We screw small electronic housings together on our customers' sites, with equipment that we build, install and service ourselves. I need a new benchtop gantry robot for that: it takes parts from the line at its left, drives the screws and sets the parts down at its front right. The screwdriver should keep working while the next part is fetched. We'll build 60 a year.

Parts are 80 x 40 x 12 mm and weigh up to 0.3 kg. Pick-up must also adjust to parts up to 50 mm wide. They arrive on a belt that lies flush with the bench top. Screws are M2 socket caps (ISO 4762), on the face or in counterbores up to 4 mm deep, at 0.3 N m, anywhere in a field of 150 x 150 mm, repeating within 0.1 mm. Allow 5 kg for fixture and work, and 3 kg for the driver and its tooling. Level moves run at 500 mm/s, lifting at 300 and the driver's up-and-down at 250. It gets 1,350 x 1,000 mm of bench, 800 mm of height and 120 kg at most, with 230 V, 900 W and air at 5 bar. The line's fence does the guarding. But if someone hits the stop or the mains fail, nothing upright may sink, and a stop mustn't drop a held part.

Our technicians carry hand keys and little else. They must be able to readjust any drive, and to take the screwing unit off and put it back without teaching positions again. We have a normal machine builder's shop, with turning, milling, sheet work, welding and printing, and suppliers for castings, mouldings, extrusions, springs, circuit boards, coatings and motion parts.

The designer's answer:

## What the work asks of the heights

The belt is flush with the bench, so a part starts at height 0. The nest holds it with its top at 223 mm, and a second part must pass over it. I carry parts with their underside at 228, which leaves 5 mm, or 3 mm over screw heads on the face. That is a lift of 228 mm; with 3 mm before each stop, the stroke is 234. At the top, the lift's cover ends at 671 mm, well under the limit of 800.

The load cases, at 5 m/s² on level axes and 3 m/s² on upright ones (moving masses without payload are estimates):

- traverse: 6.5 kg head + 0.3 kg, 34 N
- lift: 1.6 + 0.3 kg, 19 N of weight + 6 N = 25 N
- table: 2.5 + 5 kg, 38 N
- driver's carriage: 5 + 3 kg, 40 N
- driver's slide: 1 + 3 kg, 39 + 12 = 51 N

## Keeping the driver busy

| Question | Chosen | Rejected, and why |
|---|---|---|
| Who moves parts? | Two heads on one beam: left loads, right unloads | One head travels 391 + 349 + 740 = 1,480 mm a part, 3 s at full speed, all in series |
| How do handling and screwing meet? | The table runs back under a fixed bridge | With a fixed table, the bridge would have to enter the heads' space and leave it for each part |
| Lift | Belt and motor | An air cylinder has two end positions; bench, nest and carrying height make three |
| Long axes | Toothed belt | A screw of 10 mm lead needs 3,000 rpm for 500 mm/s, where a stepper has little torque left; the belt needs 500 |
| Driver's slide | Ball screw | The same 0.5 N m on a belt pulley leaves about 31 N at speed, against 51 N needed |

The grip line is 217 mm ahead of the bit line, and the table has a stroke of 300. Fetching and setting down overlap with screwing; only the exchange at the nest stops the driver.

## One belt drive, six times

Both traverses, both lifts, table and carriage share one drive: a closed-loop NEMA 23 stepper, a 20-tooth pulley of 3 mm pitch, a 15 mm belt and two size 15 guide blocks. One turn gives 60 mm, so 500 mm/s is 500 rpm. Force is torque over the 9.55 mm pitch radius, and I count on 60% of it at speed.

| Axis | Motor | At speed | Needed |
|---|---|---|---|
| Traverse | 2 N m | 125 N | 34 N |
| Lift | 1.2 N m | 75 N | 25 N |
| Table, carriage | 1.2 N m | 75 N | 38 and 40 N |
| Driver's slide | 0.5 N m, 10 mm lead | 170 N | 51 N |

A bearing beyond each pulley takes about three quarters of the belt's pull off the motor. The lifts' brakes of 1 N m hold 105 N against 19 N of weight.

A head hangs less than 110 mm ahead of the beam bar's middle: 67 N x 0.11 m = 7 N m. Size 15 blocks take some 100 N m each. The bar, 960 x 128 x 16, is the softer link. With a head at mid-span it twists by TL/4GJ = 0.0004 rad, which moves fingertips 270 mm lower by about 0.1 mm. That is steady, so teaching removes it, and the nest has a 1 mm lead-in.

## Gripping and driving an M2 screw

Bought grippers of 12 mm bore give 56 N at 0.5 MPa. At 45 N a finger and a friction of 0.2, they hold 18 N; the part needs under 4 N. The fingers open to 58 mm and close to 38.

The driver is a bought unit of 0.1 to 0.9 N m. It floats 10 mm on two springs that give 19 to 30 N, so the slide need not follow the thread exactly. A vacuum sleeve with a 4.05 mm mouth takes the 3.98 mm head. The head stands 0.5 mm out, and the sleeve slides back 4 mm, which reaches counterbores 4.5 mm deep.

## Pieces at 60 cells a year

| Pieces | Material | Process, and what it asks |
|---|---|---|
| Base plate, 12 mm | aluminium 6061-T6 | Laser, drill, tap: flat outline |
| Posts, bars, saddles, slides, columns, table, nest | aluminium 6061-T6 | Milled from plate (the beam bar routed), anodised: rounded inner corners |
| Covers, housing, cabinet | steel DC01, mostly 1.5 mm | Laser, bend, powder: clinch nuts where sheet is too thin for threads |
| Chassis, 6 mm | mild steel S235 | Laser; dowel holes cut in one clamping; zinc |
| Tray, ramp, hangers, front brackets | stainless steel 304 | Laser and bend, no paint to wear; a PTFE film on the ramp, whose 10° needs a friction below 0.18: to be tried with real housings |
| Nozzle and sleeve | stainless steel 303 | Turned |
| Springs | spring steel | Coiled |
| Teach box | ABS | Printed |
| Interface boards | FR4 | Etched and populated |

At 60 a year, castings would need patterns and still be machined on every guide face. A steel base plate would weigh 60 kg instead of 21, and take the cell past 120 kg.

Motors, guides, belts, ball screw, grippers, driver, screw presenter, valves, supplies and controls are bought.

## Cables past moving heads

Each handling head has a drag chain in a trough behind the beam, and a third chain serves the driver. The troughs lie only 5 mm ahead of the driver's body where it passes them. Harnesses leave the posts in wide loops and return to the cabinet at rear right; the left one runs under the plate, in clamps. Air goes through a regulator on the left post to valves in a low box.

Both stop buttons act on one safety relay, which cuts motor power and lets the brakes fall whatever the controllers do. The grip valves stay fed.

## Building it, and getting back in

The bare plate first takes all that is screwed from below. Then come chassis, table axis, bridge and driver's head, then cabinet and infeed. The beam is fitted out on the bench and raised last, and the heads are built on it.

Each belt has a jack screw on the face of its bar or plate, and two clamping screws behind it. The housing's halves slide out sideways and lay the electrics open; the left one needs the presenter's shelf and the left bracket off first. The shelf comes off whole with its block, and two dowels bring that back to its post. The screwing unit sits on two dowels, one in a hole and one in a slot, so it returns to its place; two brackets lead it there while its housing is on, which must then come off again for the unit's screws.

## Check against the brief

| Target | Verdict |
|---|---|
| Driver works during fetching | Met; it waits during the exchange |
| Parts of 40 to 50 mm | Met at guides and fingers (38 to 58); wider parts need another nest |
| Counterbores to 4 mm | Met: 4.5 |
| 0.3 N m | Met: 0.1 to 0.9 |
| Field 150 x 150 | Met: 189 x 235 on the table, clear of the end stops |
| Repeat within 0.1 mm | To be tested; an encoder step is 60/4,000 = 0.015 mm |
| Payloads and speeds | Met by calculation at full current; tightest is the carriage, 40 of 75 N. The current limits for the 900 W must leave each axis its needed force, or I lower its acceleration |
| 1,350 x 1,000 x 800 | Met: under 1,190 x 870 x 725, with cable loops and tray |
| 120 kg | To be weighed; estimate 105 to 110 kg |
| 230 V, 900 W | To be tested: supplies and driver are rated for 860 W of output, so with losses all at full load would exceed 900. On the first cell I turn the stepper drives' current limits down until the inlet never draws more than that, and every cell gets the same limits; how far has to be measured, and it costs some force at speed |
| Nothing sinks; a stop keeps the grip | Grip met: air stays on. Sinking isn't ruled out: there are brakes on all three driven upright axes, but until they close a slide can drop by up to ½gt² from rest, and further if it is already moving down. The motors must stay fed that long, by a delayed contact and, if the mains fail, by the supplies' charge; both have to be worked out. The driver's brake must hold more than 39 N x 10 mm/2π = 0.06 N m |
| Drives readjusted with hand keys | Met: the lifts' screws are in reach and the table's need the housing and the control panel off. The beam and bridge covers lie over the other jack screws, and come off only after the heads in front of them. So the beam cover has a key slot in its top and one in its bottom, 24 x 20 mm, in which a bent key turns by the 60° that a hexagon needs, and the bridge cover has a key hole of 5.5 mm in its right end |
| Unit refitted without teaching | To be tested. The presenter's shelf has M5 screws in 5.5 mm holes, so by them alone it could come back 0.5 mm off, and the sleeve's mouth has a lead-in of only 0.3 mm. Two dowels 32 mm apart therefore join the shelf's block to its post. With 0.02 mm of play at each, the shelf can tilt by 0.04/32, which moves the waiting screw, 126 mm higher, by 0.16 mm |

Weak spots that stay open: losing the air supply releases a held part, so each gripper needs a pilot-operated check valve, which isn't in the model yet. Only one head at a time may be over the table, which the controllers must enforce. The beam's guide is shielded by a plain strip between two open slots, and runs under a key slot, so it relies on its wipers in dust; I must ask how dusty the sites are, and add brushes to the slots if need be. The cell has no guard of its own; the line's fence does that.

design.py (build123d, millimetres) builds the pieces and their assembly, and ends with product, the parts list, where each made piece names the folder of its shop programs. Part 1 of 6:

FILE: design.py
"""Benchtop screw-fastening cell: a moving-table screw robot, served by two handling heads on a front gantry."""

import math
from functools import cache
from types import SimpleNamespace

from build123d import *


RIGHT, LEFT, BACK, FRONT, UP, DOWN = (1, 0, 0), (-1, 0, 0), (0, 1, 0), (0, -1, 0), (0, 0, 1), (0, 0, -1)
SIDES = (-1, 1)
CUT = Mode.SUBTRACT
HERE = Location()
HALF_TURN, UPSIDE_DOWN = Rot(0, 0, 180), Rot(180, 0, 0)


def plane(origin, x, z):
    return Plane(origin=origin, x_dir=x, z_dir=z)


def frame(origin, x, z):
    return plane(origin, x, z).location


def facing(y):
    """An upright plane whose sketch reads (x, z); it is extruded to the front."""
    return plane((0, y, 0), RIGHT, FRONT)


def sideways(x):
    """An upright plane whose sketch reads (y, z); it is extruded to the right."""
    return plane((x, 0, 0), BACK, RIGHT)


def both(half):
    return (-half, half)


def sin(degrees):
    return math.sin(math.radians(degrees))


def cos(degrees):
    return math.cos(math.radians(degrees))


# ---------------------------------------------------------------- sizes

SHEET, THICK_SHEET, HEAVY_SHEET, STAINLESS = 1.5, 2, 3, 1.2
FIT = 0.1  # play between a cover and what it is screwed to
LEAD_IN = 0.3
PRESS, SLIP = -0.01, 0.02  # what a reamed hole has over the dowel or bearing that goes into it
DOWEL_WAY = 1  # how far a dowel can go each way in its slot
OVERTRAVEL, RISE_MARGIN = 8, 3  # from a working place to the end stop, along the bench and upright
WORK_L, WORK_W, WORK_H = 80, 40, 12  # the part that the cell screws together

# Base plate
PLATE_W, PLATE_D, PLATE_T = 1000, 720, 12
FOOT_H, FOOT_D = 28, 38
DECK = FOOT_H + PLATE_T
FOOT_XS, FOOT_YS = (-481, 0, 481), (22, 390, 698)
NOTCH_X, NOTCH_Y = 266, (44, 215)
LINE_Y = 145  # the line along which the grippers carry the work
LAMP_X, DECK_STOP_X, DECK_BUTTON_XS, DECK_BUTTON_Y = 28, 53, (85, 119), 18
SPARE_GROUP, SPARE_PITCH, SPARE_HOLES = (260, 443), (16, 22), ((-404, 17), (-344, 14), (-274, 24), (260, 27))
PLATE_AT = Pos(0, 0, FOOT_H)

# Size 15 profile guide (HSR15R), MGN12 miniature guide, NEMA 23 and NEMA 17 flanges, HTD 3M belt: to their standards
HG_RAIL, HG_SEAT, HG_PITCH, HG_H, HG_W, HG_L, HG_HOLES = 15, 9.7, 60, 28, 34, 57, 26
MGN_RAIL_W, MGN_RAIL_H, MGN_SEAT, MGN_PITCH, MGN_H, MGN_W, MGN_L, MGN_HOLES = 12, 8, 3.5, 25, 13, 27, 45, 20
NEMA23, NEMA23_HOLES, NEMA23_PILOT, NEMA23_FLANGE, NEMA23_SHAFT = 57, 47.14, 38.1, 5, 8
NEMA17, NEMA17_HOLES, NEMA17_PILOT = 42, 31, 22
BELT_PITCH, PULLEY_TEETH, PULLEY_D, PULLEY_FLANGE, BELT_W, BELT_BACK = 3, 20, 18.34, 23, 15, 1.23

# The belt drive that six axes share, measured from the rail's middle line on the mounting face
BELT_OFFSET, BELT_Z, WHEEL_Z, WHEEL_FLANGE_T, PULLEY_SCREW_Z = 29, 13.5, (4.5, 22.5), 1, 2.2
BELT_OUT = BELT_OFFSET + PULLEY_D / 2 + BELT_BACK
CLAMP_L, CLAMP_GAP, CLAMP_T, CLAMP_PLATE_T, CLAMP_HOLES = 24, 1, 8, 3, 9.4
CLAMP_Y = BELT_OUT + CLAMP_T / 2
PILOT_DEPTH, HUB_WAY, HUB_D, HUB_FOOT = 2, 18, 16, -3.5
SHAFT_BEARING, SHAFT_BEARING_Z = (NEMA23_SHAFT, 14, 4), WHEEL_Z[1] + 0.5  # MR148, outboard of the pulley
PULLEY_BRACKET, PULLEY_ROOM = ((-28, 11), (-11, 20), SHAFT_BEARING_Z + SHAFT_BEARING[2]), 12  # from the pulley's axis
BUMPER_D, BUMPER_H, BUMPER_Z, BUMPER_STUD = 8, 8, 5.5, (3, 6)
STOP_BLOCK, STOP_BLOCK_Y, STOP_BLOCK_HOLES = (25, 8, 17), 45, (11.5, 20.5)
IDLER_GAP, IDLER_BLOCK_T, IDLER_HUB, IDLER_RELIEF = 29, 4, (7.5, 5, 19), 11
TENSION_X, TENSION_YS, TENSION_WAY, TENSION_TAIL, JACK_L = 16, both(5.5), (-3, 2), (28, 19), 16
SADDLE_L, SADDLE_W, SADDLE_T = 124, 96, 10
MOTOR_SHORT, MOTOR_LONG, ENCODER_L, BRAKE_L = 56, 76, 18, 20

# Drag chain, 15 x 20 inside
CHAIN_W, CHAIN_H, HEAD_CHAIN_R, CHAIN_END_L, CHAIN_END_T, CHAIN_END_HOLES = 28, 18, 28, 20, 2, [(8, y) for y in both(5)]

# Front gantry
BEAM_L, BEAM_H, BEAM_FACE, BEAM_Z = 990, 110, 220, 495
BAR_FACE, BAR_T, BAR_H = 290, 16, 128
BAR_BACK = BAR_FACE + BAR_T
BAR_TOP = BEAM_Z + BEAM_H / 2 - SHEET
POST_T, POST_W, POST_H, POST_Y = 15, 80, BAR_TOP - DECK, 316
BAR_L = BEAM_L - 2 * POST_T
RIB_T, RIB_H, RIB_FOOT, RIB_TOP, RIB_Y, RIB_WINDOW = 12, 354, 55, 34, 314, ((23, 40), (13, 75))
ARM_W, ARM_T, ARM_Z, ARM_HOLES, ARM_RISE = 77, 10, 25.5, 33, 3  # the arms' middle lies ARM_RISE above the rail's
SLOT_PLAY, WINDOW_END, TONGUE = 1, 17, 12
KEY_SLOT = (24, (-13, 7))  # along from a jack screw's end, and across it: a bent 2 mm key goes in, and turns by 60 degrees
TRAVERSE_ENDS, TRAVERSE_SADDLE_L = (-410, 55), 130  # of the left head
PLATE_EDGE = BEAM_L / 2
POSTS_AT = [Pos(s * (BEAM_L - POST_T) / 2, POST_Y, DECK) for s in SIDES]
RIBS_AT = [Pos(s * BAR_L / 2, RIB_Y, DECK) * Rot(0, 0, 90 + 90 * s) for s in SIDES]
BAR_AT = Pos(0, BAR_FACE, BAR_TOP - BAR_H)
BEAM_COVER_AT = Pos(0, BEAM_FACE, BEAM_Z)

# Handling heads: the origin is the foot of the cover, on the back of the lift plate
HEAD_XS, HEAD_Y, HEAD_Z = (-344, 406), 207, 314  # the cover ends 3 mm above the wrist's highest place
HEAD_W, HEAD_H, HEAD_D, HEAD_REACH, HEAD_STEP, HEAD_R = 84, 357, 62, 100, 258, 20
VENT_AT, VENT_ROWS, VENT_PITCH, VENT_D = (20, 307), 15, (6, 5), 2.5
LIFT_PLATE_T, LIFT_RAIL_X, LIFT_RAIL_Z, LIFT_STROKE = 10, -19, 177, 234
LIFT_DROPS = (54, 77)  # how far each slide stands under its top
RAMP_STROKE = 172  # the right head's lower bumper stops its fingers above the ramp
SLIDE_W, SLIDE_L, SLIDE_TOP, SLIDE_NOTCH = 78, 349, 52, (32, 30)
WRIST_T, WRIST_W, WRIST_WING = 10, 42, 12
GRIPPER_L, GRIPPER_W, GRIPPER_H, JAW_H, JAW_OPEN, JAW_STROKE = 104, 40, 19, 9, 34, 10
FINGER_T, FINGER_W, FINGER_L, FINGER_GAP, FINGER_PAD = 6, 46, 43, 24, 5
CHAIN_ARM_W, CHAIN_ARM_T, CHAIN_ARM_Z, Z_CHAIN_REACH = 28, 8, 243, 86
HEADS_AT = [Pos(x, HEAD_Y, HEAD_Z) for x in HEAD_XS]
ARM_L = BAR_FACE - HG_H - SADDLE_T - HEAD_Y
SLIDE_Y = -LIFT_PLATE_T - HG_H - SADDLE_T / 2
GRIP_Y = LINE_Y - HEAD_Y
SLIDES_AT = [head * Pos(0, SLIDE_Y, LIFT_RAIL_Z + LIFT_STROKE / 2 - drop + SLIDE_TOP - SLIDE_L) for head, drop in zip(HEADS_AT, LIFT_DROPS)]
GRIPPERS_AT = [slide * Pos(0, GRIP_Y - SLIDE_Y, -WRIST_T) for slide in SLIDES_AT]
JAWS_AT = [gripper * turn * Pos(0, -JAW_OPEN, -GRIPPER_H - JAW_H / 2) for gripper in GRIPPERS_AT for turn in (HERE, HALF_TURN)]
PORTS_AT = [gripper * frame((s * GRIPPER_W / 2, y, -9), BACK, (s, 0, 0)) for gripper, s in zip(GRIPPERS_AT, SIDES) for y in both(44)]
HEAD_ARMS_AT = [head * Pos(0, 0, CHAIN_ARM_Z) * turn for head, turn in zip(HEADS_AT, (HERE, Rot(0, 180, 0)))]
HEAD_SIDES_AT = [head * Pos(s * (HEAD_W - SHEET) / 2, 0, 0) for head in HEADS_AT for s in SIDES]

# Each head's chain lies in a trough behind the beam, loops outward, and passes 5 mm ahead of the screwdriver
TROUGH_X, TROUGH_L, TROUGH_W, TROUGH_WALLS, TROUGH_SCREW_Z = 110, 265, 35, (32, 20), 26
ANCHOR_X, CHAIN_REACH, CHAIN_LANE = 125, 50, BAR_BACK + 18.5  # the fixed end's pin, and how far inward of its head the moving one is
CHAIN_DROP = 39  # under the arm's middle: the loom turns back over the chain's end, below the top of the beam
CHAIN_TOP = HEAD_Z + CHAIN_ARM_Z - CHAIN_DROP
CHAIN_FLOOR = CHAIN_TOP - CHAIN_H - 2 * HEAD_CHAIN_R
TROUGHS_AT = [Pos(s * (TROUGH_X + TROUGH_L / 2), BAR_BACK, CHAIN_FLOOR - SHEET) for s in SIDES]
CHAIN_BRACKETS_AT = [frame((x - s * CHAIN_ARM_W / 2, CHAIN_LANE, CHAIN_TOP), (-s, 0, 0), UP) for x, s in zip(HEAD_XS, SIDES)]

# Screw robot: the origin is the middle of the front edge, under the chassis
ROBOT_Y, PAD_H = 70, 10
HOUSING_W, HOUSING_D, HOUSING_H, HOUSING_R, SKIRT = 376, 560, 118, 3, 2
NOSE_R, NOSE_H, NOSE_D, PANEL_LEAN, PANEL_LAP = 35, 35, 62, 37, 42
CHASSIS_T = 6
FLOOR_VENT_W, FLOOR_VENT_YS = 7, ((98, 120), (362, 428))  # cooling air comes in at both ends of the supply, and leaves by the rear plate
CHASSIS_X = HOUSING_W / 2 - SHEET - FIT
PORT_X, PORT_H, PORT_Y, PORT_Z, DSUB_XS, ROCKER_X = (-41, 109), 21, 4.5, 13.5, (-18, 22, 57), 89
DSUB_HOLES, DSUB_REAR, DSUB_OPENING, JACKPOST_H = 25, (19.3, 10.7), (20, 11.4), 5  # D-sub of 9 pins, IEC 60807-3
SCREEN_AT, SCREEN_BEZEL, SCREEN_CASE, SCREEN_GLASS = (-72, 50), (128, 82, 6), (110, 64, 28), (98, 58)
SCREEN_FRAME = (138, 92, 4)
PANEL_BUTTONS, PANEL_STOP = ((33, 47), (78, 47), (139, 76)), (139, 26)
STRAP_SOCKETS = [(s * 171, 122) for s in SIDES]
Y_WALL_W, Y_WALL_T, Y_WALL_YS = 86, 12, (78, 538)
Y_BAR_W, Y_BAR_T, Y_BAR_TOP, Y_RAIL_X, Y_RAIL_Y = 90, 12, 93, -14, 299
Y_STROKE, Y_STANDS, Y_WALL_CHAMFER = 300, 129, 1
Y_BAR_L = Y_WALL_YS[1] - Y_WALL_YS[0] - Y_WALL_T
Y_COVER_W, Y_COVER_TOP, RISER_W, RISER_H, SADDLE_NECK = 100, 142, 10, 24, 4
TABLE_W, TABLE_D, TABLE_T, TABLE_X, TABLE_FRONT, TABLE_GRID = 205, 235, 10, 13, -107, 20
TABLE_SCREW_YS, TABLE_DOWEL_Y = (58, 140), 100
NEST_L, NEST_W, NEST_H, NEST_X, NEST_PITCH, POCKET = 180, 50, 17, 3, 88, (WORK_L + 0.4, WORK_W + 0.4, 11)
NEST_NOTCH, NEST_LEAD_IN, CORNER_RELIEF = 9, 1, (7, 2.3)  # the relief's diameter, and how far inside the corner its centre lies
COLUMN_T, COLUMN_W, COLUMN_H, COLUMN_Y, COLUMN_CHAMFER, COLUMN_COVER_Z = 25, 100, 436, 505, 1, (113, 390)
BRIDGE_L, BRIDGE_H, BRIDGE_TOP, BRIDGE_FACE, BRIDGE_ROOF = 382, 153, 550, 396.5, 125
BRIDGE_BAR_T, X_RAIL_X, X_RAIL_Z, X_STROKE, X_ARM_L, X_ARM_T = 12, -4, 451, 240, 13, 9
X_STANDS, Z_HEAD_SHIFT = OVERTRAVEL - X_STROKE / 2, -8  # the Z head sits left of its saddle's middle
HOUSING_SEAM = COLUMN_Y - COLUMN_W / 2 - 4.5  # the housing's halves end here, so that they slide out past the columns and their screws
BRIDGE_BAR_Y = COLUMN_Y - COLUMN_W / 2 - BRIDGE_BAR_T
BRIDGE_POST_L = BRIDGE_BAR_Y - BRIDGE_FACE - SHEET
ROBOT_AT = Pos(0, ROBOT_Y, DECK + PAD_H)
ROBOT_FLOOR = ROBOT_AT * Pos(0, 0, CHASSIS_T)
PAD_SPOTS = [(x, y) for x in both(168) for y in (106, 430)]
PANEL_AT = ROBOT_AT * Pos(0, 0, NOSE_H) * Rot(90 - PANEL_LEAN, 0, 0)
PORT_PLATE_AT = ROBOT_AT * Pos(0, PORT_Y, 0)
REAR_PLATE_AT = ROBOT_AT * Pos(0, HOUSING_D - SHEET, 0)
Y_WALLS_AT = [ROBOT_FLOOR * Pos(0, y, 0) * turn for y, turn in zip(Y_WALL_YS, (HERE, HALF_TURN))]
Y_BAR_AT = ROBOT_AT * Pos(0, sum(Y_WALL_YS) / 2, Y_BAR_TOP)
Y_COVER_AT = ROBOT_AT * Pos(0, sum(Y_WALL_YS) / 2, Y_COVER_TOP)
COLUMNS_AT = [ROBOT_FLOOR * Pos(s * (CHASSIS_X - COLUMN_T / 2), COLUMN_Y, 0) * Rot(0, 0, 90 - 90 * s) for s in SIDES]
CONTROLLER_AT = COLUMNS_AT[1] * Pos(COLUMN_T / 2 + SHEET, 0, 274)
CONTROLLER_HOLE, CLEAT, CLEAT_SCREW_X = 20, (16, 70, 12), 9
COLUMN_GROMMET_AT = COLUMNS_AT[1] * frame((COLUMN_T / 2 + SHEET, 10, 345), BACK, RIGHT)
CLEATS_AT = [column * Pos(-COLUMN_T / 2, 0, HOUSING_H - SHEET - CHASSIS_T) for column in COLUMNS_AT]
BRIDGE_BAR_AT = ROBOT_AT * Pos(0, BRIDGE_BAR_Y, BRIDGE_TOP - BRIDGE_H + SHEET)
BRIDGE_COVER_AT = ROBOT_AT * Pos(0, BRIDGE_FACE, X_RAIL_Z + ARM_RISE)
BRACKET_W, BRACKET_H, BRACKET_REACH = 34, 20, 55
BRACKETS_AT = [Pos(-44, ROBOT_Y - BRACKET_REACH, DECK), Pos(-HOUSING_W / 2 - BRACKET_REACH, SPARE_GROUP[1], DECK) * Rot(0, 0, -90)]

# Z head: the origin is the foot of the cover, on the back of the Z plate
Z_COVER_W, Z_COVER_D, Z_COVER_H, Z_PLATE_T = 80, 70, 279, 10
Z_RAIL_X, Z_RAIL_L, Z_RAIL_Z, Z_BLOCKS_Z, Z_RANGE = -21, 190, 97, 132, (-15, 85)
SCREW_X, SCREW_Y, SCREW_D, SCREW_LEAD, SCREW_END = 15, -36, 12, 10, 2
NUT_D, NUT_L, NUT_FLANGE, NUT_PCD, LUG_Z = 24, 37, 8, 32, (-37, -17)  # ball nut 1210
LUG_STOP_Z, THRUST_PINCH, LOCKNUT_H = -32, 0.1, 6.5
THRUST_BEARING, THRUST_Z, THRUST_SHOULDER, THRUST_BLOCK, THRUST_CAP_T = (8, 22, 7), 145, 3, (42, 14), 3
COUPLING_Z, COUPLING_L, MOUNT_Z, MOUNT_T, Z_MOTOR_L = 170, 22, 195, 8, 44
Z_SLIDE_Y, Z_SLIDE_W, Z_SLIDE_T, Z_SLIDE_L = -54, 72, 8, 175
FLOAT_RAIL_L, FLOAT_BLOCK_Z, FLOAT, FLOAT_PLATE_T = 60, 24.5, 10, 7
BIT_Y, CLAMP_Z, DRIVER_CLAMP, DRIVER_NECK, DRIVER_D, DRIVER_L = -100, -17, (60, 18, 30), 28, 32, 169
GUIDE_BOLT_X, GUIDE_BOLT_Y, GUIDE_NUT_H, SPRING_BAR_T = 24.5, -90, 3.2, 8
SPRING_WIRE, SPRING_D, SPRING_COILS, SPRING_FREE = 0.7, 7, 17, 60
SPRING_FITTED = FLOAT_RAIL_L - GUIDE_NUT_H - CLAMP_Z - DRIVER_CLAMP[2]
HOLDER_W, HOLDER_T, HOLDER_Z = 23, 12, -81
BUFFER_D, BUFFER_H, BUFFER_STUD, BUFFER_STUD_L = 8, 10, 6, 8
NOZZLE_FOOT, NOZZLE_STEPS = 14, ((9, 20), (13, 37), (12, 56))  # diameter, and where it ends above the sleeve's tip
NOZZLE_PORT, NOZZLE_Z, NOZZLE_PITCH, NOZZLE_RELIEF = 28, -119, 1, (10.4, 2)
NOZZLE_GUIDE, NOZZLE_CHAMBER, BUSH = 6, 7.8, (4.05, 8.03, 12)  # a sintered bush 4 x 8 x 12, s7 outside
SLEEVE_D, SLEEVE_COLLAR, SLEEVE_COLLAR_Z, SLEEVE_TRAVEL = NOZZLE_GUIDE - 0.05, 7.5, (24, 26), 4
MOUTH_D, MOUTH_L, SLEEVE_BORE, SLEEVE_PORT = 4.05, 20, 4.4, 2
BUSH_Z = NOZZLE_STEPS[-1][1] - BUSH[2]
SLEEVE_L = BUSH_Z - SLEEVE_TRAVEL
SLEEVE_WIRE, SLEEVE_SPRING_D, SLEEVE_COILS, SLEEVE_FREE = 0.5, 7.4, 6, 27  # 2.9 N at rest, which is more than the vacuum lifts
SLEEVE_FITTED = BUSH_Z - SLEEVE_COLLAR_Z[1]
Z_HEAD_AT = ROBOT_AT * Pos(X_RAIL_X + X_STANDS + Z_HEAD_SHIFT, BRIDGE_BAR_Y - HG_H - SADDLE_T - X_ARM_L, 353)
Z_RAIL_AT = Z_HEAD_AT * frame((Z_RAIL_X, -Z_PLATE_T, Z_RAIL_Z), UP, FRONT)
Z_BLOCKS_AT = [Z_RAIL_AT * Pos(Z_BLOCKS_Z - Z_RAIL_Z + s * (MGN_L + 0.4) / 2, 0, 0) for s in SIDES]
SCREW_AT = Z_HEAD_AT * Pos(SCREW_X, SCREW_Y, 0)
THRUST_AT = SCREW_AT * Pos(0, 0, THRUST_Z)
THRUST_CAP_AT = THRUST_AT * Pos(0, 0, THRUST_SHOULDER + 2 * THRUST_BEARING[2])
MOUNT_AT = SCREW_AT * Pos(0, 0, MOUNT_Z)
Z_MOTOR_AT = MOUNT_AT * Pos(0, 0, MOUNT_T) * Rot(180, 0, 0)
Z_SADDLE_AT = Z_HEAD_AT * Pos(0, 0, Z_BLOCKS_Z)
NUT_AT = SCREW_AT * Pos(0, 0, Z_BLOCKS_Z + LUG_Z[0])
Z_SLIDE_AT = Z_HEAD_AT * Pos(0, Z_SLIDE_Y - Z_SLIDE_T, 0)
FLOAT_RAIL_AT = Z_SLIDE_AT * frame((0, 0, FLOAT_RAIL_L / 2), UP, FRONT)
FLOAT_BLOCK_AT = FLOAT_RAIL_AT * Pos(FLOAT_BLOCK_Z - FLOAT_RAIL_L / 2, 0, 0)
SPRING_BAR_AT = Z_SLIDE_AT * Pos(0, 0, FLOAT_RAIL_L)
FLOAT_PLATE_AT = Z_SLIDE_AT * Pos(0, -MGN_H, 0)
BIT_AT = Z_HEAD_AT * Pos(0, BIT_Y, 0)
DRIVER_AT = BIT_AT * Pos(0, 0, CLAMP_Z)
HOLDER_AT = BIT_AT * Pos(0, 0, HOLDER_Z)
NOZZLE_AT = BIT_AT * Pos(0, 0, NOZZLE_Z)
SPRINGS_AT = [Z_HEAD_AT * Pos(x, GUIDE_BOLT_Y, CLAMP_Z + DRIVER_CLAMP[2]) for x in both(GUIDE_BOLT_X)]
Z_ARM_AT = Z_HEAD_AT * Pos(0, 0, 264)
ROOF_ANCHOR_X, ROOF_HOLE_X, ROOF_HOLE = -105, -155, 28
ROOF_AT = Pos(0, Z_ARM_AT.position.Y + Z_CHAIN_REACH, ROBOT_AT.position.Z + BRIDGE_TOP)
ROOF_GROMMET_AT = ROOF_AT * Pos(ROOF_HOLE_X, 0, 0)
FIXED_ENDS_AT = [*[frame((s * ANCHOR_X, CHAIN_LANE, CHAIN_FLOOR), (-s, 0, 0), UP) for s in SIDES], ROOF_AT * Pos(ROOF_ANCHOR_X, 0, 0) * HALF_TURN]
MOVING_ENDS_AT = [*[at * Pos(CHAIN_REACH - CHAIN_ARM_W / 2, 0, 0) * UPSIDE_DOWN for at in CHAIN_BRACKETS_AT],
                  Z_ARM_AT * Pos(CHAIN_END_L / 2, Z_CHAIN_REACH, CHAIN_ARM_T / 2) * HALF_TURN]
EJECTOR_AT = Z_HEAD_AT * Pos(-24, -Z_PLATE_T, 252)
FILTER_AT = Z_HEAD_AT * Pos(-Z_COVER_W / 2, -46, 230)
Z_SENSOR_AT = Z_HEAD_AT * Pos(Z_RAIL_X, SCREW_Y - 2, MOUNT_Z + MOUNT_T)
Z_BUFFERS_AT = [Z_HEAD_AT * frame((31, -Z_PLATE_T, Z_BLOCKS_Z + z), RIGHT, FRONT)
                for z in (LUG_Z[1] - Z_RANGE[0] + BUFFER_D / 2, LUG_STOP_Z - Z_RANGE[1] - BUFFER_D / 2)]

# Presenter and its shelf
PRESENTER_L, PRESENTER_W, PRESENTER_H, PRESENTER_STEP = 180, 126, 138, (112, 76)
PRESENTER_X, PICK_X, PRESENTER_PLAY = -92, 172, 2  # it is set under the bit by this much to the front or rear
SHELF_L, SHELF_W, SHELF_LIP, SHELF_PLATE_T, SHELF_BLOCK = 199, 134, 40, 10, (20, 80, 46)
SHELF_AT = Pos(-204, 362, 196)
SHELF_PLATE_AT = SHELF_AT * Pos(0, 0, -SHELF_PLATE_T)
SHELF_BLOCK_AT = Pos(-HOUSING_W / 2, SHELF_AT.position.Y - 10, SHELF_PLATE_AT.position.Z)
SHELF_POST = (16, 80, 106)
SHELF_POST_AT = ROBOT_FLOOR * Pos(SHELF_POST[0] / 2 - CHASSIS_X, SHELF_BLOCK_AT.position.Y - ROBOT_Y, 0)
SHELF_GUARD_AT = SHELF_AT * Pos(SHELF_L / 2 - 6, SHELF_W / 2, 0)
PRESENTER_AT = SHELF_AT * Pos(PRESENTER_X, 0, THICK_SHEET)

# Cabinet: the origin is its front left corner
CABINET_W, CABINET_D, CABINET_H, CABINET_LAP, MOUNTING_T = 135, 235, 328, 16, 6
FAN_X, FAN_ZS, FAN, FAN_HOLES = 29, (205, 259), 40, 32
CABINET_AT = Pos(333, 410, DECK)
CABINET_REAR_AT = CABINET_AT * Pos(0, CABINET_D, 0)
CABINET_WALL = CABINET_AT * frame((CABINET_W - THICK_SHEET - MOUNTING_T, 0, 0), FRONT, LEFT)  # its x runs to the front, its y up
FANS_AT = [CABINET_AT * frame((FAN_X, SHEET, z), RIGHT, BACK) for z in FAN_ZS]
CABINET_HOLES = ((35, 27), (35, 71))

# Electrics
DIN_SHORT, DIN_LONG, DIN_H = 160, 370, 7.5  # top-hat rail 35 x 7.5
BOARD_L, BOARD_W, BOARD_T, BOARD_HOLES, BOARD_LIFT = 100, 50, 1.6, (91, 41), 8
DRIVE_HOLES, SUPPLY = 112, (215, 115, 30)
ROBOT_DIN_AT = ROBOT_FLOOR * Pos(-115, 298, 0) * Rot(0, 0, 90)
CABINET_DINS_AT = [CABINET_WALL * Pos(-y, z, 0) for y, z in ((100, 128), (134, 34))]
DRIVES_AT = [ROBOT_FLOOR * Pos(115, y, 0) for y in (130, 175, 220)] + [CABINET_WALL * Pos(-y, 258, 0) * Rot(0, 0, 90) for y in (42, 82, 122, 162)]
CARRIER_AT, CARRIER_L = ROBOT_FLOOR * Pos(-6, 240, 0) * Rot(0, 0, 90), 244
SUPPLIES_AT = [CARRIER_AT * Pos(0, 0, THICK_SHEET), CABINET_WALL * frame((-186, 208, SUPPLY[1] / 2), (0, 1, 0), (-1, 0, 0))]
BOARDS_AT = [floor * Pos(0, 0, BOARD_LIFT) * Rot(0, 0, 90) for floor in (ROBOT_FLOOR * Pos(115, 320, 0), CABINET_AT * Pos(30, 110, 0))]
PLCS_AT = [ROBOT_DIN_AT * Pos(-110, 0, 0), CABINET_DINS_AT[0] * Pos(-14, 0, 0)]
LOGIC_SUPPLY_AT, CONTACTOR_AT, SAFETY_RELAY_AT = ROBOT_DIN_AT, ROBOT_DIN_AT * Pos(65, 0, 0), CABINET_DINS_AT[0] * Pos(66, 0, 0)
TERMINALS_AT = [ROBOT_DIN_AT * Pos(112, 0, 0), *[CABINET_DINS_AT[1] * Pos(x, 0, 0) for x in both(50)]]
EARTH_BLOCKS_AT = [ROBOT_DIN_AT * Pos(159, 0, 0), CABINET_DINS_AT[1]]
INLET_AT = REAR_PLATE_AT * frame((-100, SHEET, 45), RIGHT, BACK)
ROBOT_HOLES_AT = [ROBOT_AT * frame((HOUSING_W / 2, 385, 55), BACK, RIGHT), REAR_PLATE_AT * frame((95, SHEET, 45), RIGHT, BACK)]
CABINET_HOLES_AT = [CABINET_AT * frame((CABINET_W, y, z), BACK, RIGHT) for y, z in CABINET_HOLES]
GLAND_D, GLAND_HOLE, GLAND_STUB, GLAND_L, SMALL_GROMMET_HOLE = 32, 32.5, 9, 25, 10  # gland M32 x 1.5
MAINS_HOLE_AT = CABINET_REAR_AT * frame((36, 0, 50), UP, BACK)
GLANDS_AT, GLAND_WALLS = [*ROBOT_HOLES_AT, *CABINET_HOLES_AT, MAINS_HOLE_AT], (SHEET, SHEET, THICK_SHEET, THICK_SHEET, SHEET)
FLAT_LOOM_T, LOOM_D, HARNESS_D = 6, 14, 18  # a head's seven lines side by side, bundled, and with the three of its traverse
CLIP_LIFT, CLIP_HOLE, BEAM_CLIP, POST_CLIP = 12, 17, (388, 430), (332, 290)
HARNESS_X = 565  # each head's harness swings out so far, to bend at three diameters
HARNESS_Y, PLATE_CLIP_XS = 505, (-480, -160, 160, 480)  # the left one hangs under the plate, clear of its edges and of the bench
CLIPS_AT = ([frame((s * BEAM_CLIP[0], BAR_BACK, BEAM_CLIP[1]), LEFT, BACK) for s in SIDES]
            + [frame((s * BAR_L / 2, *POST_CLIP), (0, 0, s), (-s, 0, 0)) for s in SIDES]
            + [frame((x, HARNESS_Y, FOOT_H), RIGHT, DOWN) for x in PLATE_CLIP_XS])
INSIDE_X = HOUSING_W / 2 - SHEET
EARTH_TABS_AT = {  # one on each painted panel round mains parts
    "Left housing-1": frame((-INSIDE_X, 470, 110), BACK, RIGHT), "Right housing-1": frame((INSIDE_X, 495, 140), BACK, LEFT),
    "Nose-1": frame((-INSIDE_X, 118, 75), BACK, RIGHT), "Port plate-1": PORT_PLATE_AT * frame((105, HEAVY_SHEET, 18), RIGHT, BACK),
    "Rear plate-1": REAR_PLATE_AT * frame((-62, 0, 25), RIGHT, FRONT), "Column cover-2": frame((CHASSIS_X, 556, 200), BACK, LEFT),
    "Cabinet back-1": CABINET_AT * Pos(55, 32, THICK_SHEET), "Cabinet front-1": CABINET_AT * frame((75, SHEET, 40), RIGHT, BACK),
    "Cabinet rear-1": CABINET_REAR_AT * frame((75, -SHEET, 25), RIGHT, FRONT), "Cabinet lid-1": CABINET_AT * frame((SHEET, 175, 40), BACK, RIGHT)}
LINK_AT = Pos(333, 335, DECK)

# Air
VALVE_BOX_W, VALVE_BOX_D, VALVE_BOX_H = 148, 185, 106
VALVE_BOX_AT = Pos(-396, 597, DECK)
MANIFOLD_AT = VALVE_BOX_AT * Pos(0, 10, SHEET)
REGULATOR_REACH = 25
REGULATOR_BRACKET_AT = Pos(-PLATE_EDGE, 330, 210)
REGULATOR_AT = REGULATOR_BRACKET_AT * Pos(-REGULATOR_REACH, 0, 0)
G14, G14_PITCH, ELBOW_REACH, ELBOW_L = 13.157, 1.337, 10, 28  # G1/4 to ISO 228
AIR_PORTS = [(0, y, -24) for y in both(20)]
ELBOWS_AT = [REGULATOR_AT * frame(port, DOWN, out) for port, out in zip(AIR_PORTS, (FRONT, BACK))]

# Infeed, tray and small boxes
GUIDE_L, GUIDE_W, GUIDE_T, GUIDE_GAP, GUIDE_Z, GUIDE_TAPER = 332, 30, 4, 42, 3, 92
HANGER_T, HANGER_W, HANGER_FOOT, HANGER_H, HANGER_SCREW_Z = 3, 16, 27, 65, 50
INFEED_BAR_W, INFEED_BAR_L, INFEED_BAR_Y, BRIDGE_T, END_BAR_T = 20, 220, 132, 6, 14
SLIDER_L, SLIDER_W, SLIDER_T, SLIDER_HOLE, SLIDER_RECESS = 70, 22, 8, 11, 3
GUIDE_WAY, NUT_CHANNEL = (-1, 9), (7.2, 8)  # each guide's setting, outward: work from 38 to 58 wide; the channel holds an M4 nut
GUIDE_YS = [LINE_Y + s * (GUIDE_GAP + GUIDE_W) / 2 for s in SIDES]
INFEED_BRIDGE_AT = Pos(-(PLATE_W - INFEED_BAR_W) / 2, INFEED_BAR_Y, DECK)
END_BAR_AT = Pos(-NOTCH_X + INFEED_BAR_W / 2, INFEED_BAR_Y, DECK)
SLIDERS_AT = [Pos(INFEED_BRIDGE_AT.position.X, y, DECK + BRIDGE_T) * turn for y, turn in zip(GUIDE_YS, (HALF_TURN, HERE))]
HANGERS_AT = ([Pos(INFEED_BRIDGE_AT.position.X + SLIDER_W / 2, y, GUIDE_Z + GUIDE_T) for y in GUIDE_YS]
              + [Pos(-NOTCH_X, y, GUIDE_Z + GUIDE_T) * HALF_TURN for y in (*GUIDE_YS, LINE_Y)])  # the fifth carries the stop
GUIDES_AT = [Pos(HEAD_XS[0], y, GUIDE_Z + GUIDE_T / 2) * turn for y, turn in zip(GUIDE_YS, (Rot(180, 0, 0), HERE))]
TRAY_W, TRAY_D, RAMP_L, RAMP_SLOPE, STAY_W = 252, 161, 127, 10, 70
STAY_FOOT, STAY_SCREW_Y = 20, 12  # under the plate, from the edge of its notch
WORK_STOP_AT = Pos(HEAD_XS[0] + WORK_L / 2, LINE_Y, GUIDE_Z)
TRAY_AT = Pos(396, 36, DECK)
RAMP_AT = TRAY_AT * Pos(0, -6, 2.5) * Rot(RAMP_SLOPE, 0, 0)
BUTTON_BOX_W, BUTTON_BOX_D, BUTTON_BOX_H = 96, 40, 24
BUTTON_BOX_AT = Pos(86, 23, FOOT_H)
TEACH_W, TEACH_D, TEACH_H, TEACH_WALL, TEACH_BASE_T = 84, 62, 38, 2.5, 6
TEACH_KEYS = ((-25, 2), (-9, 19), (-9, -15), (7, 2), (29, 17), (29, -13))
TEACH_AT = Pos(212, 40, DECK)
SMALL_HOLES_AT = [Z_HEAD_AT * frame((-Z_COVER_W / 2, -59, 252), BACK, LEFT), BUTTON_BOX_AT * frame((0, BUTTON_BOX_D / 2, -BUTTON_BOX_H / 2), RIGHT, BACK)]


# ---------------------------------------------------------------- features

def outline(corners):
    """A sketch from corners (u, v) or (u, v, radius)."""
    with BuildSketch() as sketch:
        Polygon(*[c[:2] for c in corners], align=None)
        for u, v, radius in (c for c in corners if len(c) == 3 and c[2]):
            fillet(sketch.vertices().sort_by_distance((u, v, 0))[0], radius)
    return sketch.sketch


def oblong(u, v, r=0):
    return [(u[0], v[0], r), (u[1], v[0], r), (u[1], v[1], r), (u[0], v[1], r)]


def prism(on, corners, depth, mode=Mode.ADD):
    extrude(on * outline(corners), amount=depth, dir=on.z_dir, mode=mode)


def block(x, y, z, r=0, mode=Mode.ADD):
    """A box from its spans; r rounds the upright edges."""
    prism(Plane.XY.offset(z[0]), oblong(x, y, r), z[1] - z[0], mode)


def rod(d, start, way, length, mode=Mode.ADD):
    with Locations(Plane(origin=start, z_dir=way)):
        Cylinder(d / 2, length, align=(Align.CENTER, Align.CENTER, Align.MIN), mode=mode)


def disc(d, z0, z1, mode=Mode.ADD):
    rod(d, (0, 0, z0), UP, z1 - z0, mode)


def hexagon(across_flats, z0, z1, mode=Mode.ADD):
    r = across_flats / 2 / cos(30)
    prism(Plane.XY.offset(z0), [(r * cos(a), r * sin(a)) for a in range(0, 360, 60)], z1 - z0, mode)


def turned(profile, mode=Mode.ADD):
    """Revolves corners (radius, z) about z."""
    revolve(Plane.XZ * outline(profile), Axis.Z, mode=mode)


def slots(on, ends, width, depth):
    """Cuts round-ended slots, each between two centres."""
    with BuildSketch() as sketch:
        for a, b in ends:
            SlotCenterPoint(((a[0] + b[0]) / 2, (a[1] + b[1]) / 2), b, width)
    extrude(on * sketch.sketch, amount=depth, dir=on.z_dir, mode=CUT)


def holes(on, centres, d, depth):
    with BuildSketch() as sketch:
        with Locations(*centres):
            Circle(d / 2)
    extrude(on * sketch.sketch, amount=depth, dir=on.z_dir, mode=CUT)


def seat(d, at, depth):
    """A round seat that goes in from the face at which "at" stands, with a lead-in."""
    with BuildPart(mode=Mode.PRIVATE) as cutter:
        turned([(0, 0), (d / 2 + LEAD_IN, 0), (d / 2, -LEAD_IN), (d / 2, -depth), (0, -depth)])
    add(at * cutter.part, mode=CUT)


def flange(on, a, b, length, t, angle=90, r=None, wider=(0, 0), corner=0):
    """Bends the edge a-b of the wall that lies on that plane (metal to its left) and adds a flat of that length. Gives the new wall's plane and far edge."""
    r = t if r is None else r
    start, end, normal = on.from_local_coords(a), on.from_local_coords(b), on.z_dir
    along, width = (start - end).normalized(), (start - end).length
    hinge = Axis(start + normal * (t + r if angle > 0 else -r), along if angle > 0 else -along)
    revolve(Face(Wire.make_polygon([start, end, end + normal * t, start + normal * t])), hinge, abs(angle))
    wall = plane(hinge.position + (end - hinge.position).rotate(Axis((0, 0, 0), hinge.direction), abs(angle)), along,
                 normal.rotate(Axis((0, 0, 0), hinge.direction), abs(angle)))
    low, high = -wider[0], width + wider[1]
    prism(wall, [(low, 0), (high, 0), (high, length, corner), (low, length, corner)], t)
    return wall, (high, length), (low, length)


def pan(on, u, v, t, south=0, east=0, north=0, west=0, r=None, corner=0):
    """A wall of these outside spans, with square flanges of these outside depths; the south and north ones close the corners."""
    r = t if r is None else r
    bend = r + t
    u0, u1, v0, v1 = u[0] + bend * bool(west), u[1] - bend * bool(east), v[0] + bend * bool(south), v[1] - bend * bool(north)
    prism(on, oblong((u0, u1), (v0, v1)), t)
    edges = {"south": (south, (u0, v0), (u1, v0), (bend * bool(east), bend * bool(west))),
             "north": (north, (u1, v1), (u0, v1), (bend * bool(west), bend * bool(east))),
             "east": (east, (u1, v0), (u1, v1), ((r - 0.2) * bool(north), (r - 0.2) * bool(south))),
             "west": (west, (u0, v1), (u0, v0), ((r - 0.2) * bool(south), (r - 0.2) * bool(north)))}
    return {side: flange(on, a, b, depth - bend, t, r=r, wider=wider, corner=corner) for side, (depth, a, b, wider) in edges.items() if depth}


# ---------------------------------------------------------------- screws and their holes

PITCH = {2: 0.4, 2.9: 1.3, 3: 0.5, 4: 0.7, 5: 0.8, 6: 1, 8: 1.25}
CLEARANCE = {2.9: 3.4, 3: 3.4, 4: 4.5, 5: 5.5, 6: 6.6, 8: 9}
COUNTERBORE = {2.9: 6.5, 3: 6, 4: 7.5, 5: 9.5, 6: 11, 8: 14}
CAP, BUTTON, FLUSH, GRUB, TAPPING = "ISO4762", "ISO7380", "ISO10642", "ISO4026", "TAPPING"
HEADS = {CAP: {3: 5.5, 4: 7, 5: 8.5, 6: 10, 8: 13}, BUTTON: {3: 5.7, 4: 7.6, 5: 9.5}, FLUSH: {3: 6.72}, TAPPING: {2.9: 5.5}}
SCREWS, DOWELS = {}, {}


def spots(ats, out, points):
    """Places whose z axis looks along "out", at these points of one frame or of several."""
    return [at * Plane(origin=p, z_dir=out).location for at in (ats if isinstance(ats, list) else [ats]) for p in points]


@cache
def make_screw(standard, d, length):
    tip = 0.12 * d
    r = HEADS[standard][d] / 2 if standard != GRUB else d / 2
    shank = [(0, -length), (d / 2 - tip, -length), (d / 2, tip - length), (d / 2, d / 2 - r if standard == FLUSH else 0)]
    head = {CAP: [(r, 0), (r, 0.9 * d), (0.9 * r, d)], FLUSH: [(r, 0)], GRUB: [],
            BUTTON: [(r, 0), (r, 0.08 * d), (0.85 * r, 0.3 * d), (0.45 * r, 0.55 * d)],
            TAPPING: [(r, 0), (r, 0.48 * d), (0.65 * r, 0.83 * d)]}[standard]
    top = head[-1][1] if head else 0
    with BuildPart() as screw:
        turned(shank + head + [(0, top)])
        hexagon((0.8 if standard == CAP else 0.5 if standard == GRUB else 0.6) * d, top - 0.45 * d, top, CUT)
    return screw.part


class Screws:
    """A set of like screws. The same places give the clearance holes, the tapped holes and the copies."""

    def __init__(self, name, standard, d, length, places, sunk=0, locked=False):
        self.name, self.standard, self.d, self.length, self.places, self.sunk = name, standard, d, length, places, sunk
        self.bought = f"{standard} {'' if standard == TAPPING else 'M'}{d}x{length}" + " with nylon locking patch" * locked
        SCREWS[name] = self

    def copies(self):
        return [place * make_screw(self.standard, self.d, self.length) for place in self.places]


@cache
def make_dowel(d, length):
    with BuildPart() as dowel:
        disc(d, 0, length)
        chamfer(dowel.edges().filter_by(GeomType.CIRCLE), d / 10)
    return dowel.part


class Dowels:
    """A set of like dowels, by the copies into which they are pressed. Each place lies on that copy's face, and looks the way the dowel stands out."""

    def __init__(self, name, d, length, deep, hosted):
        self.name, self.d, self.length, self.deep = name, d, length, deep
        self.places = [place for places in hosted.values() for place in places]
        self.hosts = [host for host, places in hosted.items() for _ in places]
        self.bought = f"ISO2338 {d}x{length}"
        DOWELS[name] = self

    def copies(self):
        return [place * Pos(0, 0, -self.deep) * make_dowel(self.d, self.length) for place in self.places]


@cache
def cutter(*profile):
    with BuildPart(mode=Mode.PRIVATE) as tool:
        turned([(0, profile[0][1]), *profile] + [(0, profile[-1][1])] * bool(profile[-1][0]))
    return tool.part


def bore(at, places, *profile):
    """Cuts a hole of this profile at each place; "at" is where the piece that is being built stands."""
    add([at.inverse() * place * cutter(*profile) for place in places], mode=CUT)


def plain(at, places, d, depth):
    bore(at, places, (d / 2, 0), (d / 2, -depth))


def cleared(at, *sets, counterbore=True):
    for s in sets:
        head = ((COUNTERBORE[s.d] / 2, s.sunk), (COUNTERBORE[s.d] / 2, 0)) if s.sunk and counterbore else ()
        bore(at, s.places, *head, (CLEARANCE[s.d] / 2, 0), (CLEARANCE[s.d] / 2, -s.length))


def countersunk(at, *sets):
    for s in sets:
        head, shank = HEADS[FLUSH][s.d] / 2, CLEARANCE[s.d] / 2
        bore(at, s.places, (head, 0), (shank, shank - head), (shank, -s.length))


def tapped(at, *sets):
    """Blind threads: tapped 1.5 pitches past the tip, and drilled 2 pitches further."""
    for s in sets:
        thread, core = s.length + 1.5 * PITCH[s.d], (s.d - PITCH[s.d]) / 2
        drilled = thread + 2 * PITCH[s.d]
        bore(at, s.places, (s.d / 2, 0), (s.d / 2, -thread), (core, -thread), (core, -drilled), (0, -drilled - core * cos(59) / sin(59)))


def tapped_through(at, *sets, beyond=12):
    for s in sets:
        plain(at, s.places, s.d, s.length + beyond)


def pointed(at, places, d, depth):
    bore(at, places, (d / 2, 0), (d / 2, -depth), (0, -depth - d / 2 * cos(59) / sin(59)))


def pressed(at, *sets, through=True):
    """A dowel's tight hole goes right through where it can, so that the dowel can be driven out."""
    for s in sets:
        if through:
            plain(at, s.places, s.d + PRESS, s.length + 4)
        else:
            pointed(at, s.places, s.d + PRESS, s.deep + 2)


def slipped(at, *sets, through=False):
    for s in sets:
        pointed(at, [place * UPSIDE_DOWN for place in s.places], s.d + SLIP, s.length if through else s.length - s.deep + 2)


def holes_and_slots(at, *sets):
    """For each pair of upright dowels: a hole for the first, and for the second the ends of a slot that points at it, so that their distance may scatter."""
    centres = [Vector(*tuple((at.inverse() * place).position)[:2]) for s in sets for place in s.places]
    pairs = list(zip(centres[::2], centres[1::2]))
    return [tuple(a)[:2] for a, _ in pairs], [[tuple(b + (b - a).normalized() * way)[:2] for way in both(DOWEL_WAY)] for a, b in pairs]


def threads(d, depth, out, points, pitch=None, male=False):
    """Threads of a bought part, each from its mouth inward."""
    return [{"male": male, "d": d, "pitch": pitch or PITCH[d], "from": list(p), "to": list(Vector(p) - Vector(out) * depth)} for p in points]


def thread_holes(listed):
    for t in listed:
        way = Vector(t["to"]) - Vector(t["from"])
        rod(t["d"], t["from"], way, way.length, CUT)


def square(side, z=0, other=None):
    return [(x, y, z) for x in both(side / 2) for y in both((other or side) / 2)]


def row(count, pitch):
    return [(k - (count - 1) / 2) * pitch for k in range(count)]


# ---------------------------------------------------------------- belt axes

class BeltAxis:
    """A rail, a motor and an idler on one face. In its frame x runs away from the motor, y toward the belt and z out of the face."""

    def __init__(self, name, on, moves, at, wall, travel, stands, stroke=None):
        self.name, self.on, self.moves, self.at, self.wall = name, on, moves, at, wall
        (start, end), reach = travel, CLAMP_L / 2 + BUMPER_H
        motor, ends = start - reach - PULLEY_BRACKET[0][1], [start + stroke, end] if stroke else [end]
        self.teeth = 2 * math.ceil((end + IDLER_GAP - motor) / BELT_PITCH) + PULLEY_TEETH
        self.centres = (self.teeth - PULLEY_TEETH) * BELT_PITCH / 2
        self.range = [start - stands, ends[0] - stands]
        self.pulley = at * Pos(motor, BELT_OFFSET, 0)
        self.motor = self.pulley * Pos(0, 0, -wall)
        self.idler = self.pulley * Pos(self.centres, 0, 0)
        self.carriage = at * Pos(stands, 0, 0)
        self.blocks = [self.carriage * Pos(x, 0, 0) for x in row(2, HG_L + 1)]
        self.clamp = self.carriage * Pos(0, BELT_OUT, BELT_Z)
        self.stop_blocks = [at * Pos(x + reach, STOP_BLOCK_Y, 0) for x in ends]
        self.bumpers = [at * frame((x, STOP_BLOCK_Y, BUMPER_Z), BACK, way) for x, way in ((start - reach, RIGHT), (ends[0] + reach, LEFT))]
        self.jack = self.stop_blocks[-1] * frame((STOP_BLOCK[0] + JACK_L, 0, BELT_Z), BACK, RIGHT)
        self.sensor = at * Pos(start + 6, CLAMP_Y, 0)


BEAM_RAIL_L, LIFT_RAIL_L, Y_RAIL_L, X_RAIL_L = 950, 354, 424, 368
TRAVERSES = [BeltAxis(f"{side} traverse", "frame", f"{side} head", frame((0, BAR_FACE, BEAM_Z - ARM_RISE), way, FRONT), BAR_T, TRAVERSE_ENDS, -abs(x))
             for side, way, x in zip(("left", "right"), (RIGHT, LEFT), HEAD_XS)]
LIFTS = [BeltAxis(f"{side} lift", f"{side} head", f"{side} slide", head * frame((LIFT_RAIL_X, -LIFT_PLATE_T, LIFT_RAIL_Z), DOWN, FRONT), LIFT_PLATE_T,
                  both(LIFT_STROKE / 2), drop - LIFT_STROKE / 2, stroke)
         for side, head, drop, stroke in zip(("left", "right"), HEADS_AT, LIFT_DROPS, (None, RAMP_STROKE))]
Y_AXIS = BeltAxis("table", "frame", "table", ROBOT_AT * frame((Y_RAIL_X, Y_RAIL_Y, Y_BAR_TOP), FRONT, UP), Y_BAR_T, both(Y_STROKE / 2), Y_STANDS)
X_AXIS = BeltAxis("carriage", "frame", "carriage", ROBOT_AT * frame((X_RAIL_X, BRIDGE_BAR_Y, X_RAIL_Z), RIGHT, FRONT), BRIDGE_BAR_T, both(X_STROKE / 2), X_STANDS)
AXES = [*TRAVERSES, *LIFTS, Y_AXIS, X_AXIS]
RAILS = [(TRAVERSES[0].at, BEAM_RAIL_L), *[(a.at, LIFT_RAIL_L) for a in LIFTS], (Y_AXIS.at, Y_RAIL_L), (X_AXIS.at, X_RAIL_L)]

SADDLES_AT = [TRAVERSES[0].at * Pos(x, 0, HG_H) for x in HEAD_XS]
HEAD_BUMPERS_AT = [saddle * frame((-s * TRAVERSE_SADDLE_L / 2, 0, SADDLE_T / 2), BACK, (-s, 0, 0)) for saddle, s in zip(SADDLES_AT, SIDES)]  # the heads meet on these
STOP_BLOCKS_AT = [at for a in AXES for at in a.stop_blocks]
ARMS_AT = [Pos(x, HEAD_Y, BEAM_Z + z) for x in HEAD_XS for z in both(ARM_Z)]
X_SADDLE_AT = X_AXIS.carriage * Pos(0, 0, HG_H)
Y_SADDLE_AT = ROBOT_AT * Pos(0, Y_AXIS.carriage.position.Y - ROBOT_Y, Y_BAR_TOP + HG_H)
TABLE_AT = Y_SADDLE_AT * Pos(TABLE_X, TABLE_FRONT, RISER_H)
NEST_AT = TABLE_AT * Pos(NEST_X - TABLE_X, NEST_W / 2, TABLE_T)

PART_SENSORS_AT = [END_BAR_AT * Pos(0, LINE_Y - INFEED_BAR_Y - 18, END_BAR_T) * Rot(0, 0, -90), TABLE_AT * Pos(3 * TABLE_GRID, 5.5 * TABLE_GRID, TABLE_T)]


def tension_spots(axes):
    """Each belt is tensioned from behind its bar, past no slide."""
    return [p for a in axes for p in spots(a.idler, DOWN, [(TENSION_X, y, -a.wall) for y in TENSION_YS])]


def rail_holes(length, pitch):
    return row(int((length - 12) // pitch) + 1, pitch)


# ---------------------------------------------------------------- fasteners
# A screw that clamps less than its diameter is "locked": it is bought with a nylon patch (DIN 267-28), which harms no plastic.
# Set screws, and the other screws on what moves, go in with medium thread lock.

RAIL_SCREWS = Screws("Rail screw", CAP, 4, 16, [p for at, length in RAILS for p in spots(at, UP, [(x, 0, HG_SEAT) for x in rail_holes(length, HG_PITCH)])])
BLOCK_SCREWS = Screws("Block screw", CAP, 4, 10, spots([b for a in AXES for b in a.blocks], UP, square(HG_HOLES, HG_H + SADDLE_T - 4.5)), sunk=4.5)
MOTOR_SCREWS = Screws("Motor screw", CAP, 4, 14, spots([a.motor for a in AXES], DOWN, square(NEMA23_HOLES, -NEMA23_FLANGE)))
PULLEY_BRACKET_SCREWS = Screws("Pulley bracket screw", CAP, 4, 30, spots([a.pulley for a in AXES], UP, [(-22, y, PULLEY_BRACKET[2] - 4.5) for y in (-4, 13)]), sunk=4.5)
STOP_BLOCK_SCREWS = Screws("Stop block screw", CAP, 4, 25, spots(STOP_BLOCKS_AT, UP, [(x, 0, STOP_BLOCK[2]) for x in STOP_BLOCK_HOLES]))
BUMPERS = SimpleNamespace(d=BUMPER_STUD[0], length=BUMPER_STUD[1], places=[at for a in AXES for at in a.bumpers] + HEAD_BUMPERS_AT)
JACK_SCREWS = Screws("Jack screw", GRUB, 4, JACK_L, [a.jack for a in AXES])
PULLEY_SCREWS = Screws("Pulley set screw", GRUB, 3, 4, [p for a in AXES for out in (RIGHT, BACK) for p in spots(a.pulley, out, [Vector(out) * 7.5 + (0, 0, PULLEY_SCREW_Z)])])
IDLER_BOLTS = Screws("Idler bolt", BUTTON, 5, 25, [a.idler * Pos(0, 0, IDLER_BLOCK_T + IDLER_HUB[2]) for a in AXES])
BEAM_TENSION_SCREWS = Screws("Beam tension screw", BUTTON, 4, BAR_T + 4, tension_spots(TRAVERSES))
LIFT_TENSION_SCREWS = Screws("Lift tension screw", CAP, 4, LIFT_PLATE_T + 4, tension_spots(LIFTS))
TENSION_SCREWS = Screws("Tension screw", CAP, 4, Y_BAR_T + 4, tension_spots([Y_AXIS, X_AXIS]))
BELT_SCREWS = Screws("Belt screw", BUTTON, 3, 12, spots([a.clamp for a in AXES], BACK, [(0, CLAMP_T, z) for z in both(CLAMP_HOLES)]))
CLAMP_SCREWS = Screws("Clamp screw", CAP, 4, 16, spots([a.carriage for a in AXES], UP, [(x, CLAMP_Y, HG_H + SADDLE_T) for x in both(8)]))

FOOT_SCREWS = Screws("Foot screw", CAP, 6, 16, spots(PLATE_AT, DOWN, [(x, y, -6) for x in FOOT_XS for y in FOOT_YS]))
POST_SCREWS = Screws("Post screw", CAP, 8, 30, spots(POSTS_AT, DOWN, [(0, y, -PLATE_T) for y in both(26)]))
RIB_FOOT_SCREWS = Screws("Rib foot screw", CAP, 6, 25, spots(RIBS_AT, UP, [(sum(RIB_WINDOW[0]) / 2, 0, RIB_WINDOW[1][0])]))
RIB_SCREWS = Screws("Rib screw", CAP, 5, 20, spots(RIBS_AT, LEFT, [(5.5 - POST_T, 0, z) for z in (90, 210, 330)]), sunk=5.5)
BAR_SCREWS = Screws("Bar screw", CAP, 6, 25, [p for s, zs in zip(SIDES, ((10, 37, 62), (9, 87, 117)))
                                              for p in spots(BAR_AT, (s, 0, 0), [(s * (PLATE_EDGE - 6.5), BAR_T / 2, z) for z in zs])], sunk=6.5)
BEAM_COVER_SCREWS = Screws("Beam cover screw", BUTTON, 3, 8, spots(BAR_AT, UP, [(x, BAR_T / 2, BAR_H + SHEET) for x in row(5, 190)]), locked=True)
STRIP_SCREWS = Screws("Strip screw", BUTTON, 3, 6, [p for at, length in ((BEAM_COVER_AT, BEAM_L), (BRIDGE_COVER_AT, BRIDGE_L))
                                                    for p in spots(at, FRONT, [(x, -THICK_SHEET, z) for x in both(length / 2 - WINDOW_END - 3) for z in both(11)])], locked=True)
TROUGH_SCREWS = Screws("Trough screw", BUTTON, 4, 10, spots(TROUGHS_AT, BACK, [(x, SHEET, TROUGH_SCREW_Z) for x in both(110)]), locked=True)
CHAIN_END_SPOTS = [(x, y, CHAIN_END_T) for x, y in CHAIN_END_HOLES]
ANCHOR_SCREWS = Screws("Anchor screw", BUTTON, 3, 8, spots(FIXED_ENDS_AT, UP, CHAIN_END_SPOTS))
CHAIN_SCREWS = Screws("Chain screw", BUTTON, 3, 8, spots(MOVING_ENDS_AT, UP, CHAIN_END_SPOTS), locked=True)
SADDLE_SCREWS = Screws("Saddle screw", CAP, 5, 16, spots(ARMS_AT, BACK, [(x, ARM_L + SADDLE_T - 5.5, 0) for x in both(ARM_HOLES)]), sunk=5.5, locked=True)
ARM_SCREWS = Screws("Arm screw", CAP, 5, 16, spots(ARMS_AT, FRONT, [(x, 5.5 - LIFT_PLATE_T, 0) for x in both(ARM_HOLES)]), sunk=5.5, locked=True)
HEAD_COVER_SCREWS = Screws("Head cover screw", BUTTON, 3, 8, [p for head in HEADS_AT for s in SIDES
                                                              for p in spots(head, (s, 0, 0), [(s * HEAD_W / 2, -LIFT_PLATE_T / 2, z) for z in (32, 268)])], locked=True)
CHAIN_ARM_SCREWS = Screws("Chain arm screw", CAP, 4, 14, spots([*HEAD_ARMS_AT, Z_ARM_AT], FRONT, [(x, 4.5 - LIFT_PLATE_T, 0) for x in both(7)]), sunk=4.5)
CHAIN_BRACKET_SCREWS = Screws("Chain bracket screw", BUTTON, 4, 12, spots(CHAIN_BRACKETS_AT, RIGHT, [(HEAVY_SHEET, y, CHAIN_DROP) for y in both(7)]), locked=True)
CLIP_SCREWS = Screws("Clip screw", BUTTON, 4, 10, spots(CLIPS_AT, UP, [(0, CLIP_HOLE, 3)]), locked=True)
